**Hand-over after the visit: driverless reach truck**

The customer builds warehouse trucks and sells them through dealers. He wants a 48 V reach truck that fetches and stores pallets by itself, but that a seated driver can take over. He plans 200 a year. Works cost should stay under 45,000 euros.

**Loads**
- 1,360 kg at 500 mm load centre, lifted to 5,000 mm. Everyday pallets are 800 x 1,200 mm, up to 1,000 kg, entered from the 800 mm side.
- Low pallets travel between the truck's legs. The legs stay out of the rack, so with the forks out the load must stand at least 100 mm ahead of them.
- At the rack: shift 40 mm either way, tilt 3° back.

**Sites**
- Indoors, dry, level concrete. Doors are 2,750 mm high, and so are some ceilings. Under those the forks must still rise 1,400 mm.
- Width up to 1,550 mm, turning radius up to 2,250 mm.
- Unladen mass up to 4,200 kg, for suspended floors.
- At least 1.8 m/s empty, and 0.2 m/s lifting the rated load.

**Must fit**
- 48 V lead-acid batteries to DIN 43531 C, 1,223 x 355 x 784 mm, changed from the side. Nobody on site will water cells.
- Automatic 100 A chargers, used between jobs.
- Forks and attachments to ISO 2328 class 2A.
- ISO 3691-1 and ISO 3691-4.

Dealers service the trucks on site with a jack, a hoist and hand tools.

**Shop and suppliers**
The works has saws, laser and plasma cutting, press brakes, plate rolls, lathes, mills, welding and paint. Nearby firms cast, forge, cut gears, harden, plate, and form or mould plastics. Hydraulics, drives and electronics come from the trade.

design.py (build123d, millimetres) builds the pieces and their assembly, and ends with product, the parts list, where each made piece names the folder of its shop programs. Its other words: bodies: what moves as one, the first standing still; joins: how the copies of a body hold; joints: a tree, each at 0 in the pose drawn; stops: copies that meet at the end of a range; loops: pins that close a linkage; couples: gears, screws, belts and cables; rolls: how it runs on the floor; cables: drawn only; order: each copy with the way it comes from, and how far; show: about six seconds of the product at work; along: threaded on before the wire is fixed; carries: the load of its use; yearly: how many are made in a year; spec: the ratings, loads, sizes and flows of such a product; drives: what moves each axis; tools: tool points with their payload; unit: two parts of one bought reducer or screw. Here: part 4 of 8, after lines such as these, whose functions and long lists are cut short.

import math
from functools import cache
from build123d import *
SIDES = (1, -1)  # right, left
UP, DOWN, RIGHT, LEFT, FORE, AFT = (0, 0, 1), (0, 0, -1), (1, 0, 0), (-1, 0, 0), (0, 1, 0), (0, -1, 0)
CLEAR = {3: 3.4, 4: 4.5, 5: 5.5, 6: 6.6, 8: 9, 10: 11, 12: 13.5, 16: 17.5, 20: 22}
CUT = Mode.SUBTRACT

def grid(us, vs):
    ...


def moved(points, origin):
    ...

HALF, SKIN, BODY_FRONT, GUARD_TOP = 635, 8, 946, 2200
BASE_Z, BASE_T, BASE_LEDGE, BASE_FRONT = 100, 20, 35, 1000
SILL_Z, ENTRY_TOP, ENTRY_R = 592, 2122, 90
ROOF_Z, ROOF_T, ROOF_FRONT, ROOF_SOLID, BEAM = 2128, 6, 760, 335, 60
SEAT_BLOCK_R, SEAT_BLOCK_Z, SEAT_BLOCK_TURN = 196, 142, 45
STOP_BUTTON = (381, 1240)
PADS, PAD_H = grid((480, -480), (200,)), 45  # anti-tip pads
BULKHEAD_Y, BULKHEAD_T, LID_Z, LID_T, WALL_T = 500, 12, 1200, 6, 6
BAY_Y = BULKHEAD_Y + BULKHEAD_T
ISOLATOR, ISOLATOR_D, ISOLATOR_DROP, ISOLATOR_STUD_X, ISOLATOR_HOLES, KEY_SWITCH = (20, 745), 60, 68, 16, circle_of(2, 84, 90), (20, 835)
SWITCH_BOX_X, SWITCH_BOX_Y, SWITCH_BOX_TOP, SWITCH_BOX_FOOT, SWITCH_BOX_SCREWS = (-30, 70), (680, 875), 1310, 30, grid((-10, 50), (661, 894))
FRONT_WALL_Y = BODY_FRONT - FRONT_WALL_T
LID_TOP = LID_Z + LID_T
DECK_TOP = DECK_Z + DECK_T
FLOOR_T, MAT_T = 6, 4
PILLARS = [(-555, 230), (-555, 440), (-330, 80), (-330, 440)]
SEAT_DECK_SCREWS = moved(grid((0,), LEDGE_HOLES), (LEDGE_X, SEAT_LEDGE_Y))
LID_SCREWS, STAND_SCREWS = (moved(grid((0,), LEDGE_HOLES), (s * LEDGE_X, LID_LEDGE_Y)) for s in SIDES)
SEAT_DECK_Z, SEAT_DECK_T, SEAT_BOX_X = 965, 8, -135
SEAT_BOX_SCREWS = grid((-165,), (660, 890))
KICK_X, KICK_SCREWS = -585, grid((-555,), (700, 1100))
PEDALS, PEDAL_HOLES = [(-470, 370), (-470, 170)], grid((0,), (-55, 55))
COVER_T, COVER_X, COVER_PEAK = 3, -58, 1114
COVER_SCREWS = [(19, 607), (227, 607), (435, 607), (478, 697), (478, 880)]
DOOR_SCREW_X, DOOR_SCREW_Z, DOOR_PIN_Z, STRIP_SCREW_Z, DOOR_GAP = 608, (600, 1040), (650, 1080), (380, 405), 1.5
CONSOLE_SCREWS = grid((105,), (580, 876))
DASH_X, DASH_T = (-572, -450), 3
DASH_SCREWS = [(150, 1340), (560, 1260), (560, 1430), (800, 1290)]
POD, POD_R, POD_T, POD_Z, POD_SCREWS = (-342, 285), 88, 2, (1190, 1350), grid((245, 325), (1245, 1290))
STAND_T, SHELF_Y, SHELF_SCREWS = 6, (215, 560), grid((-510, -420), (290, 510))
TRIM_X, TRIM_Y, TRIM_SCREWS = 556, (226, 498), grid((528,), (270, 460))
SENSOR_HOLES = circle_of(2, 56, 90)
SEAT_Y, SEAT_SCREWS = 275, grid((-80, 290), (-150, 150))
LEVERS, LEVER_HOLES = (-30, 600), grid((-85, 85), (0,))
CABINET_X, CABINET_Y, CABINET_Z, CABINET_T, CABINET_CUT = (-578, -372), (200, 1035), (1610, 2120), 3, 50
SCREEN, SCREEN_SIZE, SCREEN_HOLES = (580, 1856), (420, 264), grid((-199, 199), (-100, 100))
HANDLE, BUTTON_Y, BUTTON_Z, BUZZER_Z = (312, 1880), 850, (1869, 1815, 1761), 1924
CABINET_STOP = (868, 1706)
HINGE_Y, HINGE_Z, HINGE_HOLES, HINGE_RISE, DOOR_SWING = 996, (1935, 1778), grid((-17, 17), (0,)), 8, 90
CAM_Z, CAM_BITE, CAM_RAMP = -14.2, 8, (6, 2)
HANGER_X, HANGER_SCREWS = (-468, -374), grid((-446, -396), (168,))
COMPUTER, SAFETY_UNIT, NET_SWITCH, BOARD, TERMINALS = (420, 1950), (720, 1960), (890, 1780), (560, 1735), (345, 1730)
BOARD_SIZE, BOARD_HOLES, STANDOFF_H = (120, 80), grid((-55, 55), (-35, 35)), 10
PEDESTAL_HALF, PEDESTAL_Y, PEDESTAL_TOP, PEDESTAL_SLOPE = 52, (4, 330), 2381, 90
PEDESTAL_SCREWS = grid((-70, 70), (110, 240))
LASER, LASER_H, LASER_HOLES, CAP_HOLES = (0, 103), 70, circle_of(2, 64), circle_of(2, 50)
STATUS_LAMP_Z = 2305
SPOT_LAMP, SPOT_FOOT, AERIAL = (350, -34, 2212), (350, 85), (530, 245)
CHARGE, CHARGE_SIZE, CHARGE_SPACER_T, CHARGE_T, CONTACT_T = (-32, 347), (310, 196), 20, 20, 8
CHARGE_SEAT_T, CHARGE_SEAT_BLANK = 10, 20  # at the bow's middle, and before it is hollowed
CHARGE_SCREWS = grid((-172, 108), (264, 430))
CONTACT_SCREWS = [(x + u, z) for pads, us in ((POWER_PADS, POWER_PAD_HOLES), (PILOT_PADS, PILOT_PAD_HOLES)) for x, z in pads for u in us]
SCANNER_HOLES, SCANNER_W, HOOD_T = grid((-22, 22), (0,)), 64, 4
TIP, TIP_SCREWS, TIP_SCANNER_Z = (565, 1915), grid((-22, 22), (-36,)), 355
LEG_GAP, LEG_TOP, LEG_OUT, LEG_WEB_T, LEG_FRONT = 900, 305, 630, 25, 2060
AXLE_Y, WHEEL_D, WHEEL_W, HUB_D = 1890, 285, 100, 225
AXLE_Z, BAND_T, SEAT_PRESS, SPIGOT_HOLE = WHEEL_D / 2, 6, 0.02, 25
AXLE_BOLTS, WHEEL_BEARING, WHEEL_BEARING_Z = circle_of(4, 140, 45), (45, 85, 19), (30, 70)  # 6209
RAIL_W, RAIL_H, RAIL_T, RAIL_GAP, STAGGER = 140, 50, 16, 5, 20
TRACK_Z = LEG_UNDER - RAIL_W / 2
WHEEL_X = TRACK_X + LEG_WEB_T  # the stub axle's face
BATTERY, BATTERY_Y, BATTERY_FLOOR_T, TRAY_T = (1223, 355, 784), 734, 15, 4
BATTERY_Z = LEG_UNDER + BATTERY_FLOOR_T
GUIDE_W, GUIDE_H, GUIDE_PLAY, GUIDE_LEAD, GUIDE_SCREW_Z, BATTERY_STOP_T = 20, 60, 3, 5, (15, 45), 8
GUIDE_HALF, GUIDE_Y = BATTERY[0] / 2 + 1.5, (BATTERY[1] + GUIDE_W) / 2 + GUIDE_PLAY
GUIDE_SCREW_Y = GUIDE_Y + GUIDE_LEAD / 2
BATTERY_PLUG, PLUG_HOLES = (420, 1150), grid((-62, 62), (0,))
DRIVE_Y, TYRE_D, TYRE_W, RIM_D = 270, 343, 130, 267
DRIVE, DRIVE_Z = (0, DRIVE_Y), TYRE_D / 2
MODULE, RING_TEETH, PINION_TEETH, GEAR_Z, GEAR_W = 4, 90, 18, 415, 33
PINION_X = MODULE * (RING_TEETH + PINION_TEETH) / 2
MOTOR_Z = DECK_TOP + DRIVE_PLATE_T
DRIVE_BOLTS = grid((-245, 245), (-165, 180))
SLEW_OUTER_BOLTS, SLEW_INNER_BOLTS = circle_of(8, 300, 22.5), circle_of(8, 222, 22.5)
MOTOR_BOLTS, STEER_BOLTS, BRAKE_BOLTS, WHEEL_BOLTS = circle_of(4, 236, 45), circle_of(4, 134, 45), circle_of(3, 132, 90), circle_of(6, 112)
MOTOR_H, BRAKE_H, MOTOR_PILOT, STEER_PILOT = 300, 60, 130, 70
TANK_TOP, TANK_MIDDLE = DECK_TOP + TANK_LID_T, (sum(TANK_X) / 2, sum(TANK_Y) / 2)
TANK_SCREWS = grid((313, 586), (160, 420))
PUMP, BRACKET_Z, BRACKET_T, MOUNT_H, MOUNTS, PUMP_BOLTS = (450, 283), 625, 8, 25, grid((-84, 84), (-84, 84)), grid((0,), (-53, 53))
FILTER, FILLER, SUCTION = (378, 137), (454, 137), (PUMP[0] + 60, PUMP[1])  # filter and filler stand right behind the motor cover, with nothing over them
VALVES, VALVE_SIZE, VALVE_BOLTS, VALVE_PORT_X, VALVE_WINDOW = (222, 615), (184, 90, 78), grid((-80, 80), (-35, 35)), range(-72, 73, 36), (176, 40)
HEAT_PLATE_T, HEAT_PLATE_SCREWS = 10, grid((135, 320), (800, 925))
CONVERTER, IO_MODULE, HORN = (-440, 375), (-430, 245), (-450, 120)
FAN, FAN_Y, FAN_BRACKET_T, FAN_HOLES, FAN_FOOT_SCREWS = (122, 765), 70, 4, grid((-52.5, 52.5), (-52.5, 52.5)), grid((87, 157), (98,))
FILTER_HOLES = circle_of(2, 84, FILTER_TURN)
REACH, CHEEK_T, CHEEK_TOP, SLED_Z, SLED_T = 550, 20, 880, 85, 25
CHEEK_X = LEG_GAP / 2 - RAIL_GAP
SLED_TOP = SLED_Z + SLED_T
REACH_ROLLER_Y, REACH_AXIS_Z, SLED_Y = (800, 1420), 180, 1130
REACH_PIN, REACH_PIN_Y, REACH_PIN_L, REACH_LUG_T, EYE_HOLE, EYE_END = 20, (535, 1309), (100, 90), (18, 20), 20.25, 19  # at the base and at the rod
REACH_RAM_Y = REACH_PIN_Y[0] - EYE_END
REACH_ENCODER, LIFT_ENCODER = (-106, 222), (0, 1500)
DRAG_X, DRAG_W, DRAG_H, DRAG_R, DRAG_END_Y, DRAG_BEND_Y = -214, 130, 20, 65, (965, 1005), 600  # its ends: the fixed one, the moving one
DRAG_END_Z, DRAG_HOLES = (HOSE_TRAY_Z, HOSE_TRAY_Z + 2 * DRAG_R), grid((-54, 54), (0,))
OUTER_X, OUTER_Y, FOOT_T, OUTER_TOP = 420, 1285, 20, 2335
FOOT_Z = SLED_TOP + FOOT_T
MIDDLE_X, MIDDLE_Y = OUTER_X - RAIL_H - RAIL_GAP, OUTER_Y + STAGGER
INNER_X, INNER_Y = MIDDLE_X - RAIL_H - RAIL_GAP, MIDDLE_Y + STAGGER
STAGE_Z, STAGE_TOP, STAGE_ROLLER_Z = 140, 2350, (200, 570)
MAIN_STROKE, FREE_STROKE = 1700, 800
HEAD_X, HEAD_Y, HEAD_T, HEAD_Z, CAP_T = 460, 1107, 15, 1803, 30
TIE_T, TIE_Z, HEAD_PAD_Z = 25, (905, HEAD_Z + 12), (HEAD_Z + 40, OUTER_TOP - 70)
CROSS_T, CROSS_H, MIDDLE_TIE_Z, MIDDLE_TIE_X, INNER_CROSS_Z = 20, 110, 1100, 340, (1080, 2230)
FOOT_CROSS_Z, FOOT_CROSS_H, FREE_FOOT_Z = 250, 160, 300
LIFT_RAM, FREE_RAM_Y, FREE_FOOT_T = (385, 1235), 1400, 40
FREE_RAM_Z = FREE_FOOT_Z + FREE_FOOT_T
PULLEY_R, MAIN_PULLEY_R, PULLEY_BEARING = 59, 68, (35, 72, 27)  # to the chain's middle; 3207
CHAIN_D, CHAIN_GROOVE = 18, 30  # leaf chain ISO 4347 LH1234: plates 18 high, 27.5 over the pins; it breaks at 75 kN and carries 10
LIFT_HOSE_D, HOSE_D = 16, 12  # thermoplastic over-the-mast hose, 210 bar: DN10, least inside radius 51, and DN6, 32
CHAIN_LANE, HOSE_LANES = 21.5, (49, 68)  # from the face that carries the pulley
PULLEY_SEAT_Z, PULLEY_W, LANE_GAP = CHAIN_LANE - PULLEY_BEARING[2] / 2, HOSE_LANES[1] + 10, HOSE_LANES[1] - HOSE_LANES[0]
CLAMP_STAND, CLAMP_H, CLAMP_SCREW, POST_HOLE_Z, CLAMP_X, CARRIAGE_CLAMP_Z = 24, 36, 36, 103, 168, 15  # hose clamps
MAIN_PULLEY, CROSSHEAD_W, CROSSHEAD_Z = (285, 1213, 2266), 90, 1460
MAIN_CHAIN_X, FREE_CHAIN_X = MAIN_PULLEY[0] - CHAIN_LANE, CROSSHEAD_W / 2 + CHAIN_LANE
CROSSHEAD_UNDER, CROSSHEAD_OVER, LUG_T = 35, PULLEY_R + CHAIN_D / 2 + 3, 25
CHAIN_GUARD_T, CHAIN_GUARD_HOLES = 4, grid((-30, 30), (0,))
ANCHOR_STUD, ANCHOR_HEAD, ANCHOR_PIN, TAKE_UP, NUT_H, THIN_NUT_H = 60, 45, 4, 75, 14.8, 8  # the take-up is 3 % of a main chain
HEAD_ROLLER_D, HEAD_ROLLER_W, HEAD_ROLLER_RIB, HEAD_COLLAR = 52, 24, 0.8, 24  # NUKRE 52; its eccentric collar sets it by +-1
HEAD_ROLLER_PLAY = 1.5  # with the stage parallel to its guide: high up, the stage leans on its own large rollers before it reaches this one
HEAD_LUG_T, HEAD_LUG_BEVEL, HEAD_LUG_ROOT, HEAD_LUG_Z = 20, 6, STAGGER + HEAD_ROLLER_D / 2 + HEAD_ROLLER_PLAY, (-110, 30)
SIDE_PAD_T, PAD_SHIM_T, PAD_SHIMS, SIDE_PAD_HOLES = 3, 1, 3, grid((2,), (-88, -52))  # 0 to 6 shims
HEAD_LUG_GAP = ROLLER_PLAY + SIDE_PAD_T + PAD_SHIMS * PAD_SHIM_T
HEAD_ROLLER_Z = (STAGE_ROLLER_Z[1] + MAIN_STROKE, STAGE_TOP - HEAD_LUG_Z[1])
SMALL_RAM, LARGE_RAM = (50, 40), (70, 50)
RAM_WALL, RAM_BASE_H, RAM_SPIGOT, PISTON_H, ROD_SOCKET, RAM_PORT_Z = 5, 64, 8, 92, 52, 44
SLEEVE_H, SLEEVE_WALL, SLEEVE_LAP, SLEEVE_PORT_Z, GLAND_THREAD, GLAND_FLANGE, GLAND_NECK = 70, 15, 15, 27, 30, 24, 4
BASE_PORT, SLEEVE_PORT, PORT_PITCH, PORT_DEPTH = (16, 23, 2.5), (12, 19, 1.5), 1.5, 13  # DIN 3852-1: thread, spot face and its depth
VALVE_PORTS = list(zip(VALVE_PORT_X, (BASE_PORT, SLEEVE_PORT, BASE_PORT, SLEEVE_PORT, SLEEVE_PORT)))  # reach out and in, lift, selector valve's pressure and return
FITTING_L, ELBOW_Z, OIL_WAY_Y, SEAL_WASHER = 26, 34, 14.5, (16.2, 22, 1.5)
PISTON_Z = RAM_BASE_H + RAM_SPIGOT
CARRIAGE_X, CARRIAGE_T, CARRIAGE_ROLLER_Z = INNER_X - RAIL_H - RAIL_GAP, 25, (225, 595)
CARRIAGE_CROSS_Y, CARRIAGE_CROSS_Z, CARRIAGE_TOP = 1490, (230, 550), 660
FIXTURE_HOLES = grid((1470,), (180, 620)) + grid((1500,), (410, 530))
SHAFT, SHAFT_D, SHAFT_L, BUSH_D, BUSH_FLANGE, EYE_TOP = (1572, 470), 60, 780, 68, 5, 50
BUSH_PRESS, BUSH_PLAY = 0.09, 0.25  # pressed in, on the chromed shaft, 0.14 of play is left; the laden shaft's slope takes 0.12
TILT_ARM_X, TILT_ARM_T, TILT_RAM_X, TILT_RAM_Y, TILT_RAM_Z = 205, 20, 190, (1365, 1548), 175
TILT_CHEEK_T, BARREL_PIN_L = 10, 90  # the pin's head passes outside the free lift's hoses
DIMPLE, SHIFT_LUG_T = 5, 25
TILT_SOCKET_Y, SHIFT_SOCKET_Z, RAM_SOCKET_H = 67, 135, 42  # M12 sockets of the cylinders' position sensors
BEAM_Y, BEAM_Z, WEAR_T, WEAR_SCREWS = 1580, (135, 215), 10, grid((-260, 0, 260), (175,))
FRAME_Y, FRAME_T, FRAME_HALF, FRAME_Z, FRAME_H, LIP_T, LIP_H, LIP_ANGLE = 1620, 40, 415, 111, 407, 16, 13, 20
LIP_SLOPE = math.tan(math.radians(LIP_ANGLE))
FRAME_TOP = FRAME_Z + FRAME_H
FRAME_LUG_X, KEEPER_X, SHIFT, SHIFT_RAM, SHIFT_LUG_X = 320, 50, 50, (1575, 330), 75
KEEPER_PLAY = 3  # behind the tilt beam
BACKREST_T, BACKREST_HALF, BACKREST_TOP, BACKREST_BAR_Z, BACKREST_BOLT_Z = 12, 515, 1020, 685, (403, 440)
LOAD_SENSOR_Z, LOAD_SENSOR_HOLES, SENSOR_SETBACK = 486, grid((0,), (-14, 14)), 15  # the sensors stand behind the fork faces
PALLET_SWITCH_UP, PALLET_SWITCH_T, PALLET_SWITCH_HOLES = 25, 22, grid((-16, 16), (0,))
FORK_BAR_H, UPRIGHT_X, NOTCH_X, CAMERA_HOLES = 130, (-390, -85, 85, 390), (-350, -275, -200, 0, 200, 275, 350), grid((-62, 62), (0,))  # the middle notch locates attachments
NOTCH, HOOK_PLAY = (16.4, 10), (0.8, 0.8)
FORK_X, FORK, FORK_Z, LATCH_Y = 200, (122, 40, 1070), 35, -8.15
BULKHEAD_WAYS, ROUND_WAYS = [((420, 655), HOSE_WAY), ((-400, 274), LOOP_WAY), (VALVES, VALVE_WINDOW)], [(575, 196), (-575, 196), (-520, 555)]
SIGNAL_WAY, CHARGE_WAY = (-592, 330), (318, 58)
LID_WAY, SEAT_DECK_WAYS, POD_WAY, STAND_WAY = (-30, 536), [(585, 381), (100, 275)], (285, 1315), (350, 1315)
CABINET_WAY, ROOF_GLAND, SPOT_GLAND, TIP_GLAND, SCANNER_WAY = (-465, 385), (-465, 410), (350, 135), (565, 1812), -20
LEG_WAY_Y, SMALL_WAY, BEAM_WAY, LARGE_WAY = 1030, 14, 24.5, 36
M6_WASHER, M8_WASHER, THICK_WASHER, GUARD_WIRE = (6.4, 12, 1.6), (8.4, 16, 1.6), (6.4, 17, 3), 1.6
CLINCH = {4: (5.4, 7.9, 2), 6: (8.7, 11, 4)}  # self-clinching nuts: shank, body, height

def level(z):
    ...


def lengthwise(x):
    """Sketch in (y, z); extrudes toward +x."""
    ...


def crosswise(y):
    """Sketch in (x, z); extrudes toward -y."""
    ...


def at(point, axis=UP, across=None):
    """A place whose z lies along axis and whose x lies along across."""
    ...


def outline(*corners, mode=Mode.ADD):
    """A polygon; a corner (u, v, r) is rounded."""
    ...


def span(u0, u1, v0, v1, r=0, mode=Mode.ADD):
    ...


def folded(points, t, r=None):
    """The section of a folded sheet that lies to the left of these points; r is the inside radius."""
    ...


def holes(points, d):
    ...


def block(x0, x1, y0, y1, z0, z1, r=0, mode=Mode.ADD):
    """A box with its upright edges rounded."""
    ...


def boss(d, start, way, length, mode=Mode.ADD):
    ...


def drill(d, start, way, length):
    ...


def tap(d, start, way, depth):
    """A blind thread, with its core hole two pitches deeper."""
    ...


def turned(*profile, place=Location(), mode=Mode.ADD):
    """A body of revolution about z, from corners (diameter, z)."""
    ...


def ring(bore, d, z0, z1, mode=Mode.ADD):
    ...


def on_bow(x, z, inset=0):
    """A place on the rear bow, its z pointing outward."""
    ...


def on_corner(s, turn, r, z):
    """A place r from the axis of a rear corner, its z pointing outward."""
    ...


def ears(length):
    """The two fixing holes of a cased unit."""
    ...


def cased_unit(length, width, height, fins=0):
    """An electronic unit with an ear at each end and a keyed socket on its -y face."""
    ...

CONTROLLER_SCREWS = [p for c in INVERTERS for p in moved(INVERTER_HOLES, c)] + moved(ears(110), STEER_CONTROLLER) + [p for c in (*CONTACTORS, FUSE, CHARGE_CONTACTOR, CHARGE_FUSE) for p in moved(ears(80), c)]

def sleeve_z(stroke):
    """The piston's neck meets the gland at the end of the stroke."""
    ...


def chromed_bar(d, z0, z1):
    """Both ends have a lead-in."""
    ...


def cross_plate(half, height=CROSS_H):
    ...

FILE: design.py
def make_chain_guard():
    """A hood close over the free-lift pulleys; it keeps slack chains and hoses in their grooves."""
    half, top = CROSSHEAD_W / 2 + PULLEY_W, CROSSHEAD_OVER
    with BuildPart() as hood:
        with BuildSketch(lengthwise(-half)):
            folded([(-62, top - 26), (-36, top), (36, top), (62, top - 26)], CHAIN_GUARD_T)
        extrude(amount=2 * half)
        drill(28, (0, 0, top), UP, CHAIN_GUARD_T)
        for x, y in CHAIN_GUARD_HOLES:
            drill(CLEAR[8], (x, y, top), UP, CHAIN_GUARD_T)
    return hood.part


def sheave(r):
    """A tread for the leaf chain and two grooves for hoses, all at the pitch radius r."""
    seat, width = PULLEY_BEARING[1] - SEAT_PRESS, PULLEY_BEARING[2]
    rim, z0 = 2 * r + 4, PULLEY_SEAT_Z
    lanes = [(CHAIN_LANE, CHAIN_GROOVE / 2, CHAIN_D), *[(z, d / 2 + 0.5, d) for z, d in zip(HOSE_LANES, (LIFT_HOSE_D, HOSE_D))]]
    grooves = [p for z, half, d in lanes for p in ((rim, z - half), (2 * r - d, z - half), (2 * r - d, z + half), (rim, z + half))]
    with BuildPart() as pulley:
        turned((64, 2.5), (rim, 2.5), *grooves, (rim, PULLEY_W), (seat + 12, PULLEY_W), (seat + 12, z0 + width + 6), (seat, z0 + width), (seat, z0), (64, z0))
    return pulley.part


def make_pulley():
    return sheave(PULLEY_R)


def make_mast_pulley():
    """Larger, for the DN10 hose of the free lift."""
    return sheave(MAIN_PULLEY_R)


def make_pulley_axle():
    """Located by its spigot and welded all round."""
    bore, _, width = PULLEY_BEARING
    end = PULLEY_SEAT_Z + width - 0.5
    with BuildPart() as axle:
        turned((0, -20), (23, -20), (SPIGOT_HOLE - 0.1, -19), (SPIGOT_HOLE - 0.1, 0), (44, 0), (44, PULLEY_SEAT_Z), (bore, PULLEY_SEAT_Z), (bore, end - 1), (bore - 2, end), (0, end))
        tap(8, (0, 0, end), DOWN, 18)
    return axle.part


def chain_anchor(stand):
    """Its origin lies on the lug's top, and its head stands this far above it."""
    with BuildPart() as anchor:
        turned((0, -ANCHOR_STUD), (13, -ANCHOR_STUD), (16, 1.5 - ANCHOR_STUD), (16, stand), (0, stand))
        block(-13, 13, -10, 10, stand, stand + ANCHOR_HEAD, 3)
        drill(7.9, (-13, 0, stand + 32), RIGHT, 26)  # the chain's pin, ISO 4347 LH12
        drill(ANCHOR_PIN, (-8, 0, 6 - ANCHOR_STUD), RIGHT, 16)
    return anchor.part


def make_anchor_pin():
    """Keeps the nuts from running off."""
    with BuildPart() as pin:
        ring(ANCHOR_PIN - 1.6, ANCHOR_PIN + 0.04, -12, 12)
    return pin.part


# ---------------------------------------------------------------- Fork carriage
def make_carriage_side():
    (y, z), rear = SHAFT, INNER_Y + 10
    with BuildPart() as side:
        with BuildSketch(lengthwise(-CARRIAGE_T / 2)):
            outline((rear, 140, 15), (1515, 140, 15), (1515, z - 95, 20), (y + 45, z - 55, 40), (y + 45, z + EYE_TOP, 35), (1515, z + EYE_TOP, 20), (1515, CARRIAGE_TOP, 10), (rear, CARRIAGE_TOP, 15))
            holes([SHAFT], BUSH_D)
            holes(grid((INNER_Y + RAIL_W / 2,), CARRIAGE_ROLLER_Z), SPIGOT_HOLE)
            holes([(TILT_RAM_Y[0], TILT_RAM_Z)], 20)
            holes(FIXTURE_HOLES, CLEAR[6])
        extrude(amount=CARRIAGE_T)
        grease_way()
    return side.part


def grease_way():
    """A nipple's thread, from the eye's top down to its bush."""
    drill(6, (0, SHAFT[0], SHAFT[1] + EYE_TOP), DOWN, EYE_TOP)


def make_grease_nipple():
    with BuildPart() as nipple:
        turned((0, -5.5), (6, -5.5), (6, 0), (4.5, 0), (4.5, 6), (6.5, 7.5), (6.5, 8.5), (3.5, 10), (0, 10))
        with BuildSketch():
            RegularPolygon(3.5, 6, major_radius=False)
        extrude(amount=3)
    return nipple.part


def make_carriage_cross():
    with BuildPart() as plate:
        add(cross_plate(CARRIAGE_X - CARRIAGE_T))
        for x, _ in ears(220):
            drill(6, (x, 0, CROSS_H / 2), AFT, CROSS_T)
        for s in SIDES:
            drill(6, (s * (CROSSHEAD_W / 2 + HOSE_LANES[0] + CLAMP_SCREW), 0, CARRIAGE_CLAMP_Z), AFT, CROSS_T)
    return plate.part


def make_carriage_lug():
    with BuildPart() as lug:
        with BuildSketch():
            reach = CARRIAGE_CROSS_Y - FREE_RAM_Y - PULLEY_R
            outline((-18, -21, 12), (18, -21, 12), (18, reach), (-18, reach))
            holes([(0, 0)], CLEAR[16])
        extrude(amount=-LUG_T)
    return lug.part


def make_tilt_cheek():
    y, z, low = TILT_RAM_Y[0], TILT_RAM_Z, CARRIAGE_CROSS_Z[0]
    with BuildPart() as cheek:
        with BuildSketch(lengthwise(-TILT_CHEEK_T / 2)):
            outline((y - 28, z - 28, 25), (y + 35, z - 28, 20), (CARRIAGE_CROSS_Y, low), (CARRIAGE_CROSS_Y, low + CROSS_H), (y - 28, z + 35, 25))
            holes([(y, z)], 25)
        extrude(amount=TILT_CHEEK_T)
    return cheek.part


def make_bush():
    """A hole on its +y side lets grease into the groove."""
    bore, d, middle, end = SHAFT_D + BUSH_PLAY, BUSH_D + BUSH_PRESS, CARRIAGE_T / 2, CARRIAGE_T + BUSH_FLANGE - 0.5
    with BuildPart() as bush:
        turned((bore + 1, 0), (BUSH_D - 1, 0), (d, 1), (d, CARRIAGE_T), (BUSH_D + 10, CARRIAGE_T), (BUSH_D + 10, end), (bore + 1, end), (bore, end - 0.5), (bore, 0.5))
        ring(bore - 1, bore + 2.5, middle - 2.5, middle + 2.5, CUT)
        drill(3.5, (0, 0, middle), FORE, BUSH_D)
    return bush.part


def make_tilt_shaft():
    with BuildPart() as shaft:
        chromed_bar(SHAFT_D, -SHAFT_L / 2, SHAFT_L / 2)
        for s in SIDES:  # seats for the tilt arms' set screws
            drill(10.5, (0, SHAFT_D / 2, s * (TILT_ARM_X + TILT_ARM_T / 2)), AFT, DIMPLE)
    return shaft.part


def make_tilt_arm():
    (y, z), top = SHAFT, SHAFT[1] + EYE_TOP
    with BuildPart() as arm:
        with BuildSketch(lengthwise(-TILT_ARM_T / 2)):
            outline((y - 52, BEAM_Z[0], 15), (BEAM_Y, BEAM_Z[0]), (BEAM_Y, BEAM_Z[1] + 10), (y + 44, BEAM_Z[1] + 40, 10), (y + 44, top, 30), (y - 52, top, 25))
            holes([SHAFT], SHAFT_D + 0.05)
            holes([(TILT_RAM_Y[1], TILT_RAM_Z)], 25)
            holes([SHIFT_RAM], CLEAR[12])
        extrude(amount=TILT_ARM_T)
        drill(10, (0, y, top), DOWN, EYE_TOP)
    return arm.part


def make_tilt_beam():
    with BuildPart() as beam:
        block(-300, 300, BEAM_Y, FRAME_Y - WEAR_T, *BEAM_Z)
        for x, z in WEAR_SCREWS:
            drill(6, (x, BEAM_Y, z), FORE, 30)
    return beam.part


def make_tilt_lug():
    with BuildPart() as lug:
        with BuildSketch(lengthwise(-10)):
            outline((TILT_RAM_Y[1] - 27, TILT_RAM_Z - 30, 22), (BEAM_Y, TILT_RAM_Z - 30), (BEAM_Y, TILT_RAM_Z + 30), (TILT_RAM_Y[1] - 27, TILT_RAM_Z + 30, 22))
            holes([(TILT_RAM_Y[1], TILT_RAM_Z)], 20)
        extrude(amount=20)
    return lug.part


def make_wear_strip():
    with BuildPart() as strip:
        with BuildSketch(crosswise(FRAME_Y)):
            span(-300, 300, BEAM_Z[0] + 5, BEAM_Z[1] - 5, 5)
        extrude(amount=WEAR_T)
        with Locations(*[at((x, FRAME_Y, z), FORE) for x, z in WEAR_SCREWS]):
            CounterSinkHole(CLEAR[6] / 2, 7.7, counter_sink_angle=90)
    return strip.part


def make_tilt_barrel():
    """Its eye lies on the origin, along x; the barrel points to +y."""
    with BuildPart() as barrel:
        boss(50, (-39, 0, 0), RIGHT, 78)
        boss(60, (0, 18, 0), FORE, 112)
        boss(14, (0, TILT_SOCKET_Y, 0), UP, RAM_SOCKET_H)
        drill(25.1, (-39, 0, 0), RIGHT, 78)
        drill(30.1, (0, 130, 0), AFT, 100)
    return barrel.part


def make_tilt_rod():
    with BuildPart() as rod:
        boss(50, (-14, 0, 0), RIGHT, 28)
        boss(30, (0, -20, 0), AFT, 112)
        drill(25.1, (-16, 0, 0), RIGHT, 32)
    return rod.part


def shoulder_screw(length, d=25, thread_d=20, thread_l=20, head=(36, 16)):
    """ISO 7379."""
    with BuildPart() as screw:
        turned((0, -length - thread_l), (thread_d, -length - thread_l), (thread_d, -length), (d - 0.05, -length), (d - 0.05, 0), (head[0], 0), head, (0, head[1]))
        with BuildSketch(level(head[1])):
            RegularPolygon(d // 4, 6, major_radius=False)
        extrude(amount=-10, mode=CUT)
    return screw.part


def reach_pin(length):
    return shoulder_screw(length, REACH_PIN, 16, 22, (30, 14))


def make_shift_barrel():
    with BuildPart() as barrel:
        boss(60, (0, 0, 0), UP, 200)
        boss(14, (0, 0, SHIFT_SOCKET_Z), FORE, RAM_SOCKET_H)
        drill(12, (0, 0, 0), UP, 24)
        drill(25.1, (0, 0, 200), DOWN, 60)
        drill(50.1, (0, 0, 30), UP, 2 * SHIFT + 15)
    return barrel.part


def make_shift_rod():
    with BuildPart() as rod:
        boss(25, (0, 0, 0), DOWN, 200)
        boss(50, (0, 0, -200), UP, 15)
        drill(12, (0, 0, 0), DOWN, 22)
    return rod.part


def make_selector_valve():
    return cased_unit(220, 70, 46)


def make_fork_bar():
    """ISO 2328 class 2A; the lip's edge lies on z = 0, the front on y = 0."""
    with BuildPart() as bar:
        with BuildSketch(lengthwise(-FRAME_HALF)):
            outline((0, 0), (-LIP_T, 0), (-LIP_T - LIP_SLOPE * LIP_H, -LIP_H), (-FRAME_T, -LIP_H), (-FRAME_T, -FORK_BAR_H), (0, -FORK_BAR_H))
        extrude(amount=2 * FRAME_HALF)
        for x in NOTCH_X:
            block(x - NOTCH[0] / 2, x + NOTCH[0] / 2, -FRAME_T, 0, -NOTCH[1], 0, mode=CUT)
        for s in SIDES:
            for z in BACKREST_BOLT_Z:
                tap(12, (s * FRAME_HALF, -FRAME_T / 2, z - FRAME_TOP), (-s, 0, 0), 24)
        for x, _ in PALLET_SWITCH_HOLES:  # used on the lower bar
            tap(5, (x, 0, -PALLET_SWITCH_UP), AFT, 12)
    return bar.part


def make_pallet_switch():
    """Looks forward between the forks at the pallet's deck, and tells when it is home."""
    with BuildPart() as switch:
        block(-24, 24, -40, 12, 0, PALLET_SWITCH_T, 4)
        boss(16, (0, -28, PALLET_SWITCH_T), UP, FORK[1] - SENSOR_SETBACK - PALLET_SWITCH_T)
        for x, y in PALLET_SWITCH_HOLES:
            drill(CLEAR[5], (x, y, 0), UP, PALLET_SWITCH_T)
            drill(9.5, (x, y, PALLET_SWITCH_T), DOWN, 5)
    return switch.part


def make_frame_upright():
    with BuildPart() as upright:
        block(-25, 25, FRAME_Y, FRAME_Y + FRAME_T, FRAME_Z + FORK_BAR_H, FRAME_TOP - FORK_BAR_H)
    return upright.part


def make_frame_lug():
    y, z = SHAFT
    with BuildPart() as lug:
        with BuildSketch(lengthwise(-CARRIAGE_T / 2)):
            outline((FRAME_Y, z - 78), (FRAME_Y, z + 33), (y + 28, z + EYE_TOP, 15), (y - EYE_TOP, z + EYE_TOP, 40), (y - EYE_TOP, z - 46, 35))
            holes([SHAFT], BUSH_D)
        extrude(amount=CARRIAGE_T)
        grease_way()
    return lug.part


def make_keeper():
    top = BEAM_Z[1] + 2
    with BuildPart() as hook:
        with BuildSketch(lengthwise(-10)):
            outline((FRAME_Y, top), (FRAME_Y, top + 24), (BEAM_Y - 26, top + 24, 10), (BEAM_Y - 26, top - 28), (BEAM_Y - KEEPER_PLAY, top - 28), (BEAM_Y - KEEPER_PLAY, top))
        extrude(amount=20)
    return hook.part


def make_shift_lug():
    y, z = SHIFT_RAM
    with BuildPart() as lug:
        with BuildSketch(lengthwise(SHIFT_LUG_X)):
            outline((y - 25, z - 28, 20), (FRAME_Y, z - 48), (FRAME_Y, z + 48), (y - 25, z + 28, 20))
            holes([SHIFT_RAM], CLEAR[12])
        extrude(amount=SHIFT_LUG_T)
    return lug.part


BACKREST_PATH = [(FRAME_HALF, 330), (FRAME_HALF, 535), (BACKREST_HALF - BACKREST_T, 623), (BACKREST_HALF - BACKREST_T, BACKREST_TOP - BACKREST_T)]  # its inner face
BACKREST_R = 34


def make_backrest_hoop():
    with BuildPart() as hoop:
        with BuildSketch(crosswise(FRAME_Y + FRAME_T)):
            folded([(-x, z) for x, z in BACKREST_PATH] + BACKREST_PATH[::-1], BACKREST_T, BACKREST_R)
        extrude(amount=FRAME_T)
        for z in BACKREST_BOLT_Z:
            drill(CLEAR[12], (-FRAME_HALF - BACKREST_T, FRAME_Y + FRAME_T / 2, z), RIGHT, 2 * (FRAME_HALF + BACKREST_T))
        for _, z in LOAD_SENSOR_HOLES:
            drill(5, (FRAME_HALF + BACKREST_T, FRAME_Y + FRAME_T / 2, LOAD_SENSOR_Z + z), LEFT, BACKREST_T)
    return hoop.part


def make_load_sensor():
    """Looks forward beside the backrest, for a load that overhangs its pallet."""
    lens = FRAME_T / 2 + FORK[1] - SENSOR_SETBACK
    with BuildPart() as sensor:
        block(lens - 78, lens - 3, -27, 27, 0, 24, 5)
        boss(18, (lens, 0, 12), LEFT, 3)
        for x, y in LOAD_SENSOR_HOLES:
            drill(CLEAR[5], (x, y, 0), UP, 24)
    return sensor.part


def make_backrest_rail():
    with BuildPart() as rail:
        block(BACKREST_T - BACKREST_HALF, BACKREST_HALF - BACKREST_T, FRAME_Y, FRAME_Y + FRAME_T, BACKREST_BAR_Z - BACKREST_T, BACKREST_BAR_Z)
        for x, _ in CAMERA_HOLES:
            drill(6, (x, FRAME_Y + FRAME_T / 2, BACKREST_BAR_Z), DOWN, BACKREST_T)
    return rail.part


def make_backrest_bar():
    with BuildPart() as bar:
        block(-4, 4, FRAME_Y + 5, FRAME_Y + FRAME_T - 5, BACKREST_BAR_Z, BACKREST_TOP - BACKREST_T)
    return bar.part


def make_pallet_camera():
    with BuildPart() as camera:
        block(-71, 71, -12, 12, 0, 4, 5)
        block(-52, 52, -20, 16, 0, 40, 5)
        for x in (-30, 0, 30):
            boss(18, (x, 16, 22), FORE, 3)
        for x, y in CAMERA_HOLES:
            drill(CLEAR[6], (x, y, 0), UP, 4)
    return camera.part


def make_fork():
    """ISO 2328 class 2A hooks; the shank's back lies on y = 0."""
    width, t, length = FORK
    top, blade, jaw, low = FRAME_TOP + 30, FORK_Z + t, -LIP_T - HOOK_PLAY[0], FRAME_Z - HOOK_PLAY[1]
    with BuildPart() as fork:
        with BuildSketch(lengthwise(-width / 2)):
            outline((0, FORK_Z, 45), (t + 450, FORK_Z), (t + length, blade - 14), (t + length, blade, 8), (t, blade, 20), (t, top, 15), (0, top))
            outline((0, top), (-36, top, 8), (-36, FRAME_TOP - LIP_H + 0.5), (jaw - LIP_SLOPE * (LIP_H - 0.5), FRAME_TOP - LIP_H + 0.5), (jaw, FRAME_TOP), (0, FRAME_TOP))
            outline((0, FRAME_Z - 26), (-36, FRAME_Z - 26, 8), (-36, low + LIP_H), (jaw - LIP_SLOPE * LIP_H, low + LIP_H), (jaw, low), (0, low))
        extrude(amount=width)
        block(-width / 2, width / 2, -100, t + length, 0, top, 35, Mode.INTERSECT)
        drill(20, (0, LATCH_Y, top), DOWN, 30)
    return fork.part


def make_fork_latch():  # its sprung pin and its body drawn as one
    """Lifted by its knob, the pin lets the fork slide; it drops 9 into a notch."""
    tip = 1 - 30 - NOTCH[1]
    with BuildPart() as latch:
        turned((0, tip), (14, tip), (15.8, tip + 1), (15.8, -29), (20, -29), (20, 0), (10, 0), (10, 18), (30, 24, 3), (30, 34, 4), (0, 36))
        with BuildSketch():
            RegularPolygon(11, 6, major_radius=False)
        extrude(amount=8)
    return latch.part


# ---------------------------------------------------------------- Standard screws and nuts
@cache
def screw(name):
    """The origin lies where the head bears; the shank points to -z."""
    standard, size = name.split()
    d, length = map(float, size.lstrip("M").split("x"))
    with BuildPart() as fastener:
        if standard == "ISO4762":
            head = {3: 5.5, 4: 7, 5: 8.5, 6: 10, 8: 13, 10: 16}.get(d, 1.5 * d)
            top, profile = d, [(d, 0), (head, 0), (head, 0.9 * d), (head - 0.2 * d, d)]
        elif standard == "ISO7380":
            top, profile = 0.55 * d, [(d, 0), (1.75 * d, 0), (1.75 * d, 0.1 * d), (1.4 * d, 0.38 * d), (0.8 * d, 0.55 * d)]
        elif standard == "ISO10642":
            top, profile = 0, [(d, -0.62 * d), (2.24 * d, 0)]
        else:
            top, profile = 0, [(d, 0)]
        turned((0, -length), (d - 1.2, -length), (d, 0.6 - length), *profile, (0, top))
        with BuildSketch(level(top)):
            RegularPolygon(d * (0.4 if standard == "ISO4762" else 0.28), 6, major_radius=False)
        extrude(amount=-0.45 * d, mode=CUT)
    return fastener.part


def plain_washer(bore, d, t):
    with BuildPart() as washer:
        ring(bore, d, 0, t)
    return washer.part


def clinch_nut(d):
    """Its body stands on z = 0; its shank is pressed into the sheet."""
    shank, body, height = CLINCH[d]
    with BuildPart() as nut:
        turned((d, -0.9), (shank, -0.9), (shank, 0), (body, 0), (body, height), (d, height))
    return nut.part


def make_rack_stud():
    with BuildPart() as stud:
        turned((0, 0), (6, 0), (6, 15.4), (4.8, 16), (0, 16))
    return stud.part


def make_rack_nut():
    with BuildPart() as nut:
        with BuildSketch():
            RegularPolygon(5, 6, major_radius=False)
            Circle(3, mode=CUT)
        extrude(amount=5.2)
        turned((6, 5.2), (9.4, 5.2), (8, 7), (6, 7))
    return nut.part


def m16_nut(height, collar=0):
    """collar: the height of a lock nut's nylon ring."""
    with BuildPart() as nut:
        with BuildSketch():
            RegularPolygon(12, 6, major_radius=False)
            Circle(8, mode=CUT)
        extrude(amount=height)
        if collar:
            turned((16, height), (22.6, height), (19.2, height + collar), (16, height + collar))
    return nut.part


# ---------------------------------------------------------------- Where the copies stand
def pair(x, y=0, z=0):
    return [Pos(s * x, y, z) for s in SIDES]


def facing_out(x, y, z):
    """Right and left, z pointing outward."""
    return [at((s * x, y, z), (s, 0, 0)) for s in SIDES]


def on_level(points, z, way=UP):
    return [at((x, y, z), way) for x, y in points]


def on_side(points, x, way=RIGHT):
    return [at((x, y, z), way) for y, z in points]


def on_wall(points, y, way=AFT):
    return [at((x, y, z), way) for x, z in points]


def along(places, z, points=((0, 0),), turn=0):
    """Places further along the z of others."""
    return [place * Pos(u, v, z) * Rot(turn, 0, 0) for place in places for u, v in points]


def aimed(port_place, way):
    """The place of an elbow on a port, swivelled so that its hose leaves this way."""
    axis = port_place.z_axis.direction
    return at(port_place.position, axis, axis.cross(Vector(way)))


def both(points):
    return [(s * x, y) for s in SIDES for x, y in points]


ON_DRIVE, ON_PINION = Pos(*DRIVE), Pos(PINION_X, DRIVE_Y, MOTOR_Z)
ON_MOTOR, ON_WHEEL = Pos(*DRIVE, MOTOR_Z), at((*DRIVE, DRIVE_Z), RIGHT)
BRAKE_TOP = MOTOR_Z + MOTOR_H + BRAKE_H
AXLES = facing_out(WHEEL_X, AXLE_Y, AXLE_Z)
WHEEL_BEARINGS = [axle * Pos(0, 0, z) for axle in AXLES for z in WHEEL_BEARING_Z]
WHEEL_END = WHEEL_BEARING_Z[1] + WHEEL_BEARING[2]
ROLLER_SEATS = [(CHEEK_X, grid(REACH_ROLLER_Y, (TRACK_Z,))), (MIDDLE_X, grid((OUTER_Y + RAIL_W / 2,), STAGE_ROLLER_Z)),
                (INNER_X, grid((MIDDLE_Y + RAIL_W / 2,), STAGE_ROLLER_Z)), (CARRIAGE_X, grid((INNER_Y + RAIL_W / 2,), CARRIAGE_ROLLER_Z))]
ROLLERS = [at((s * x, y, z), (s, 0, 0)) for x, seats in ROLLER_SEATS for s in SIDES for y, z in seats]
HEAD_SEATS = [(s, x + HEAD_LUG_GAP, y + RAIL_W + HEAD_ROLLER_D / 2 + HEAD_ROLLER_PLAY, z) for x, y, z in zip((MIDDLE_X, INNER_X), (MIDDLE_Y, INNER_Y), HEAD_ROLLER_Z) for s in SIDES]
HEAD_ROLLERS = [at((s * x, y, z), (s, 0, 0)) for s, x, y, z in HEAD_SEATS]
HEAD_LUGS, SIDE_PADS, SIDE_PAD_SHIMS = ([at((s * (x + out), y, z), RIGHT) for s, x, y, z in HEAD_SEATS for out in middles]
                                        for middles in ([HEAD_LUG_T / 2], [-PAD_SHIMS * PAD_SHIM_T - SIDE_PAD_T / 2], [-(k + 0.5) * PAD_SHIM_T for k in range(PAD_SHIMS)]))
PULLEYS = [at((s * MAIN_PULLEY[0], *MAIN_PULLEY[1:]), (-s, 0, 0)) for s in SIDES] + facing_out(CROSSHEAD_W / 2, FREE_RAM_Y, CROSSHEAD_Z)
PULLEY_END = PULLEY_SEAT_Z + PULLEY_BEARING[2]
REACH_RAM, LIFT_RAMS, FREE_RAM = at((0, REACH_RAM_Y, REACH_AXIS_Z), FORE, RIGHT), pair(*LIFT_RAM, FOOT_Z), Pos(0, FREE_RAM_Y, FREE_RAM_Z) * Rot(0, 0, 90)
SMALL_RAMS = [REACH_RAM, *LIFT_RAMS]
SMALL_SLEEVES = [REACH_RAM * Pos(0, 0, sleeve_z(REACH)) * Rot(0, 0, 90), *along(LIFT_RAMS, sleeve_z(MAIN_STROKE))]
LARGE_SLEEVE = FREE_RAM * Pos(0, 0, sleeve_z(FREE_STROKE))
RAMS, SLEEVES, RAM_SIZES = [*SMALL_RAMS, FREE_RAM], [*SMALL_SLEEVES, LARGE_SLEEVE], [SMALL_RAM] * 3 + [LARGE_RAM]
BASE_PORTS = [ram * at((0, BASE_PORT[2] - bore / 2 - RAM_WALL, RAM_PORT_Z), AFT) for ram, (bore, _) in zip(RAMS, RAM_SIZES)]
SLEEVE_PORTS = [sleeve * at((0, SLEEVE_PORT[2] - bore / 2 - SLEEVE_WALL, SLEEVE_PORT_Z), AFT) for sleeve, (bore, _) in zip(SLEEVES, RAM_SIZES)]
REACH_ELBOW, VALVE_ELBOWS = BASE_PORTS[0] * Rot(0, 0, 90), on_wall(moved(grid(VALVE_PORT_X, (0,)), VALVES), BULKHEAD_Y, FORE)

LARGE_ELBOWS, SMALL_ELBOWS = ([place for place, (_, size) in zip(VALVE_ELBOWS, VALVE_PORTS) if size == wanted] for wanted in (BASE_PORT, SLEEVE_PORT))
REACH_PINS = [at((length / 2, y, REACH_AXIS_Z), RIGHT) for y, length in zip(REACH_PIN_Y, REACH_PIN_L)]
REACH_PIN_NUTS = [at((-length / 2, y, REACH_AXIS_Z), LEFT) for y, length in zip(REACH_PIN_Y, REACH_PIN_L)]
DRAG_ENDS = [Pos(DRAG_X, y, z) for y, z in zip(DRAG_END_Y, DRAG_END_Z)]
MAIN_X, FREE_X = [MAIN_PULLEY[0] - lane for lane in HOSE_LANES], [CROSSHEAD_W / 2 + lane for lane in HOSE_LANES]
POST_Y, POST_Z = (HEAD_Y + HEAD_T + CROSS_T / 2, INNER_Y - CROSS_T / 2), (TIE_Z[0] + TIE_T, FOOT_CROSS_Z + FOOT_CROSS_H)
CLAMP_POSTS = pair(MAIN_X[0] - CLAMP_SCREW, POST_Y[0], POST_Z[0]) + pair(CLAMP_X, POST_Y[1], POST_Z[1])
HOSE_CLAMPS = [*[at((s * MAIN_X[0], POST_Y[0] + CROSS_T / 2, POST_Z[0] + POST_HOLE_Z), FORE, (-s, 0, 0)) for s in SIDES],
               *[at((s * CLAMP_X, MIDDLE_Y, POST_Z[1] + POST_HOLE_Z - CLAMP_SCREW), AFT, UP) for s in SIDES],
               *[at((s * FREE_X[0], CARRIAGE_CROSS_Y, CARRIAGE_CROSS_Z[1] + CARRIAGE_CLAMP_Z), AFT, (s, 0, 0)) for s in SIDES]]
FREE_HOSE_BEND = Vector(BASE_PORTS[3].position.X + ELBOW_Z, MAIN_PULLEY[1] + MAIN_PULLEY_R, HOSE_CLAMPS[2].position.Z)
BURST_VALVES, FREE_LIFT_VALVE = [aimed(place, (-s, 0, 0)) for s, place in zip(SIDES, BASE_PORTS[1:])], aimed(BASE_PORTS[3], FREE_HOSE_BEND - BASE_PORTS[3].position)
RETURN_ELBOW = aimed(SLEEVE_PORTS[0], AFT)
ANCHOR_SEATS = [(MAIN_CHAIN_X, MAIN_PULLEY[1] - MAIN_PULLEY_R, TIE_Z[1] + TIE_T), (MAIN_CHAIN_X, MAIN_PULLEY[1] + MAIN_PULLEY_R, FREE_FOOT_Z + LUG_T),
                (FREE_CHAIN_X, FREE_RAM_Y - PULLEY_R, INNER_CROSS_Z[0] + LUG_T), (FREE_CHAIN_X, FREE_RAM_Y + PULLEY_R, CARRIAGE_CROSS_Z[0] + 2 * LUG_T)]
ANCHORS = [place for seat in ANCHOR_SEATS for place in pair(*seat)]
ADJUSTING, ANCHOR_STAND = ANCHORS[:2] + ANCHORS[4:6], TAKE_UP + THIN_NUT_H  # each chain is taken up at its dead end
BUSHES = [at((s * CARRIAGE_X, *SHAFT), (-s, 0, 0)) for s in SIDES] + facing_out(FRAME_LUG_X - CARRIAGE_T / 2, *SHAFT)
BARREL_PIN_X, TILT_LUG_X = CARRIAGE_X - CARRIAGE_T - BARREL_PIN_L, TILT_RAM_X - 25
SCANNER_SEATS = [on_corner(s, SEAT_BLOCK_TURN, SEAT_BLOCK_R, SEAT_BLOCK_Z) for s in SIDES]
REAR_SCANNERS = along(SCANNER_SEATS, HOOD_T)
TIP_SCANNERS = [at((s * TIP[0], TIP[1], TIP_SCANNER_Z), FORE) for s in SIDES]
DOOR_FACE = CABINET_X[1] + CABINET_T
ON_SCREEN, ON_HANDLE, ON_HINGES = on_side([SCREEN], DOOR_FACE)[0], on_side([HANDLE], DOOR_FACE)[0], on_side(grid((HINGE_Y,), HINGE_Z), DOOR_FACE)
CABINET_BACK = CABINET_X[0] + CABINET_T
STOP_BUTTONS = [at((HALF, *STOP_BUTTON), RIGHT), at((DOOR_FACE, *CABINET_STOP), RIGHT), at((-HALF, *STOP_BUTTON), LEFT)]
PUSH_BUTTONS, BUZZER = on_side(grid((BUTTON_Y,), BUTTON_Z), DOOR_FACE), at((DOOR_FACE, BUTTON_Y, BUZZER_Z), RIGHT)
ON_STATUS = at((0, PEDESTAL_Y[0], STATUS_LAMP_Z), AFT)
ON_ISOLATOR, ON_KEY_SWITCH = on_level([ISOLATOR, KEY_SWITCH], SWITCH_BOX_TOP)
PANEL_NUTS = along(STOP_BUTTONS[:1], -SKIN - 6) + along([STOP_BUTTONS[1], *PUSH_BUTTONS, BUZZER, ON_STATUS, ON_HANDLE, ON_KEY_SWITCH], -COVER_T - 6) + along(STOP_BUTTONS[2:], -SKIN - 6)
DOOR_Y = (BAY_Y + DOOR_GAP + FRONT_WALL_Y) / 2
DOOR_NUTS = both(grid((DOOR_SCREW_X,), DOOR_SCREW_Z + STRIP_SCREW_Z))
HINGE_NUTS = along(ON_HINGES, -CABINET_T, HINGE_HOLES[:1], 180) + along(ON_HINGES, -2 * CABINET_T, HINGE_HOLES[1:], 180)
CHARGE_FACE = -CHARGE_SEAT_T - CHARGE_SPACER_T - CHARGE_T
PUMP_Z = BRACKET_Z + MOUNT_H
HEAT_FACE = BULKHEAD_Y - HEAT_PLATE_T
CARRIAGE_FRONT = CARRIAGE_CROSS_Y + CROSS_T
FORK_Y = FRAME_Y + FRAME_T
LIFT_WIRE, ON_LOAD_SENSOR = Pos(*LIFT_ENCODER, FOOT_Z) * Rot(0, 0, 180), at((FRAME_HALF + BACKREST_T, FRAME_Y + FRAME_T / 2, LOAD_SENSOR_Z), RIGHT)
ON_PALLET_SWITCH = at((0, FORK_Y, FRAME_Z + PALLET_SWITCH_UP), FORE)
SMALL_BUSHES = [("Battery lid-1", Pos(*LID_WAY, LID_TOP)), ("Roof top-1", Pos(*SPOT_GLAND, GUARD_TOP)), ("Pod back-1", at((DASH_X[1] + WALL_T, *POD_WAY), RIGHT)),
                *zip(("Right leg top-1", "Left leg top-1"), pair(*TIP_GLAND, LEG_TOP)), ("Leg bottom-2", at((-TIP_GLAND[0], LEG_WAY_Y, BASE_Z - 12), DOWN)),
                *[("Floor plate-1", place) for place in on_level(PEDALS, SILL_Z - FLOOR_T, DOWN)], *[("Seat deck-1", place) for place in on_level(SEAT_DECK_WAYS, SEAT_DECK_Z - SEAT_DECK_T, DOWN)]]
LARGE_BUSHES = [("Cabinet wrap-1", Pos(*ROOF_GLAND, CABINET_Z[1])), ("Cabinet stand-1", at((DASH_X[0], *STAND_WAY), RIGHT)), ("Tank lid-1", Pos(*SUCTION, TANK_TOP)),
                *[("Bulkhead-1", place) for place in on_wall(ROUND_WAYS, BULKHEAD_Y)], ("Deck-1", Pos(*CHARGE_WAY, DECK_TOP))]

SCREWS = {  # grade 8.8 or better; all on the wheels, the drive unit, the pump, the cylinders and the mast are set with threadlocker
    "Pad screw": ("ISO4762 M16x40", on_level(PADS, BASE_Z - BASE_T - 22, DOWN)),
    "Axle screw": ("ISO4762 M12x35", along(AXLES, 12, AXLE_BOLTS)),
    "Wheel screw": ("ISO4762 M12x25", along(AXLES, WHEEL_END + 6)),
    "Ring screw": ("ISO4762 M10x80", on_level(moved(SLEW_INNER_BOLTS, DRIVE), DECK_TOP - 17)),
    "Slewing screw": ("ISO4762 M10x45", on_level(moved(SLEW_OUTER_BOLTS, DRIVE), MOTOR_Z)),
    "Rim screw": ("ISO4762 M12x40", along([ON_WHEEL], 0, WHEEL_BOLTS)),
    "Motor screw": ("ISO4762 M10x35", along([ON_MOTOR], 15, MOTOR_BOLTS)),
    "Brake screw": ("ISO4762 M8x75", on_level(moved(BRAKE_BOLTS, DRIVE), BRAKE_TOP)),
    "Encoder screw": ("ISO4762 M6x16", on_level(moved(ears(70), DRIVE), BRAKE_TOP + 4)),
    "Steering screw": ("ISO4762 M8x30", along([ON_PINION], 12, STEER_BOLTS)),
    "Pinion screw": ("ISO4762 M8x20", [at((PINION_X, DRIVE_Y, GEAR_Z - 5), DOWN)]),
    "Drive plate screw": ("ISO4762 M16x45", on_level(moved(DRIVE_BOLTS, DRIVE), MOTOR_Z)),
    "Fan screw": ("ISO4762 M4x35", on_wall(moved(FAN_HOLES, FAN), FAN_Y - 25 - GUARD_WIRE)),
    "Fan bracket screw": ("ISO4762 M6x16", on_level(FAN_FOOT_SCREWS, MOTOR_Z + FAN_BRACKET_T)),
    "Tank screw": ("ISO4762 M8x20", on_level(TANK_SCREWS, TANK_TOP)),
    "Filter screw": ("ISO4762 M6x10", on_level(moved(FILTER_HOLES, FILTER) + moved(FILTER_HOLES, FILLER), TANK_TOP + 4)),
    "Pump screw": ("ISO4762 M10x30", on_level(moved(PUMP_BOLTS, PUMP), PUMP_Z - 12, DOWN)),
    "Mount screw": ("ISO4762 M8x25", on_level(moved(MOUNTS, PUMP), PUMP_Z + 15)),
    "Valve screw": ("ISO4762 M8x90", on_wall(moved(VALVE_BOLTS, VALVES), BULKHEAD_Y - VALVE_SIZE[2])),
    "Controller screw": ("ISO4762 M6x12", on_wall(CONTROLLER_SCREWS, HEAT_FACE - 4)),
    "Controller plate screw": ("ISO4762 M8x20", on_wall(HEAT_PLATE_SCREWS, HEAT_FACE)),
    "Deck screw": ("ISO4762 M6x16", on_level(moved(ears(160), CONVERTER) + moved(ears(160), IO_MODULE) + moved(ears(80), HORN), DECK_TOP + 4)),
    "Plug screw": ("ISO4762 M6x16", on_wall(moved(PLUG_HOLES, BATTERY_PLUG), BAY_Y + 4, FORE)),
    "Draw-wire screw": ("ISO4762 M6x16", on_wall(moved(ears(60), REACH_ENCODER), BAY_Y + 4, FORE) + along([LIFT_WIRE], 4, ears(60))),
    "Floor screw": ("ISO7380 M8x20", on_level(PILLARS, SILL_Z)),
    "Pedal screw": ("ISO4762 M6x10", on_level([p for pedal in PEDALS for p in moved(PEDAL_HOLES, pedal)], SILL_Z + 4)),
    "Kick panel screw": ("ISO7380 M6x12", on_wall(KICK_SCREWS, BULKHEAD_Y - COVER_T)),
    "Seat box screw": ("ISO7380 M8x16", on_wall(SEAT_BOX_SCREWS, BULKHEAD_Y - 4)),
    "Seat deck screw": ("ISO4762 M8x25", on_level(SEAT_DECK_SCREWS, SEAT_DECK_Z)),
    "Seat screw": ("ISO4762 M8x20", on_level(moved(SEAT_SCREWS, (0, SEAT_Y)), SEAT_DECK_Z - SEAT_DECK_T, DOWN)),
    "Trim screw": ("ISO7380 M6x12", on_level(TRIM_SCREWS, SEAT_DECK_Z + COVER_T)),
    "Cover screw": ("ISO7380 M6x10", [on_bow(x, z) for x, z in COVER_SCREWS]),
    "Door screw": ("ISO7380 M6x12", on_wall(DOOR_NUTS, BODY_FRONT, FORE)),
    "Door pin": ("ISO4762 M6x20", on_wall(both(grid((DOOR_SCREW_X,), DOOR_PIN_Z)), BULKHEAD_Y)),
    "Battery stop screw": ("ISO4762 M8x20", [p for s in SIDES for p in on_side(moved(grid((GUIDE_SCREW_Y, -GUIDE_SCREW_Y), GUIDE_SCREW_Z), (BATTERY_Y, BATTERY_Z)), s * (GUIDE_HALF + BATTERY_STOP_T), (s, 0, 0))]),
    "Lid screw": ("ISO4762 M8x25", on_level(LID_SCREWS, LID_TOP) + on_level(STAND_SCREWS, LID_TOP + STAND_T)),
    "Console screw": ("ISO7380 M6x10", on_level(CONSOLE_SCREWS, LID_TOP + COVER_T) + on_level(moved(LEVER_HOLES, LEVERS), LID_TOP + 4)),
    "Dash screw": ("ISO7380 M6x16", on_side(DASH_SCREWS, DASH_X[1] + M6_WASHER[2])),
    "Pod screw": ("ISO4762 M6x140", on_side(POD_SCREWS, DASH_X[0] - STAND_T, LEFT)),
    "Steering sensor screw": ("ISO4762 M5x12", on_level(moved(SENSOR_HOLES, POD), POD_Z[1])),
    "Shelf screw": ("ISO4762 M6x10", on_level(SHELF_SCREWS, CABINET_Z[0] + CABINET_T)),
    "Cabinet screw": ("ISO4762 M6x12", on_level(HANGER_SCREWS, ROOF_Z - WALL_T, DOWN)),
    "Board screw": ("ISO4762 M3x6", on_side(moved(BOARD_HOLES, BOARD), CABINET_X[0] + STANDOFF_H + 1.6)),
    "Screen screw": ("ISO4762 M4x10", along([ON_SCREEN], 5, SCREEN_HOLES)),
    "Hinge screw": ("ISO7380 M6x16", along(ON_HINGES, 6, HINGE_HOLES)),
    "Cam screw": ("ISO7380 M5x10", along([ON_HANDLE], CAM_Z - 3, turn=180)),
    "Pedestal screw": ("ISO4762 M6x12", on_level(PEDESTAL_SCREWS, GUARD_TOP + WALL_T)),
    "Laser screw": ("ISO4762 M5x12", on_level(moved(LASER_HOLES, LASER), PEDESTAL_TOP - COVER_T, DOWN)),
    "Cap screw": ("ISO7380 M4x12", on_level(moved(CAP_HOLES, LASER), PEDESTAL_TOP + LASER_H + 6)),
    "Lamp screw": ("ISO4762 M6x10", on_level([SPOT_FOOT], GUARD_TOP + 4)),
    "Charging screw": ("ISO7380 M8x70", on_wall(CHARGE_SCREWS, CHARGE_FACE - M8_WASHER[2])),
    "Contact screw": ("ISO4762 M6x30", on_wall(CONTACT_SCREWS, CHARGE_FACE + CHARGE_T + THICK_WASHER[2], FORE)),  # tightened to 2 N m, as they clamp acetal
    "Rear scanner screw": ("ISO4762 M4x30", along(REAR_SCANNERS, 20, SCANNER_HOLES)),
    "Tip scanner screw": ("ISO4762 M4x25", along(TIP_SCANNERS, 20, SCANNER_HOLES)),
    "Tip tray screw": ("ISO4762 M8x12", on_level(both(moved(TIP_SCREWS, TIP)), LEG_TOP + HOOD_T)),
    "Piston screw": ("ISO4762 M16x45", along(RAMS, PISTON_Z + 18 - SEAL_WASHER[2], turn=180)),
    "Lift base screw": ("ISO4762 M16x40", on_level(both([LIFT_RAM]), SLED_TOP, DOWN)),
    "Free-lift screw": ("ISO4762 M16x60", on_level([(0, FREE_RAM_Y)], FREE_FOOT_Z, DOWN)),
    "Rod screw": ("ISO4762 M16x50", on_level(both([LIFT_RAM]), STAGE_TOP + CAP_T)),
    "Crosshead screw": ("ISO4762 M16x130", on_level([(0, FREE_RAM_Y)], CROSSHEAD_Z + CROSSHEAD_OVER)),
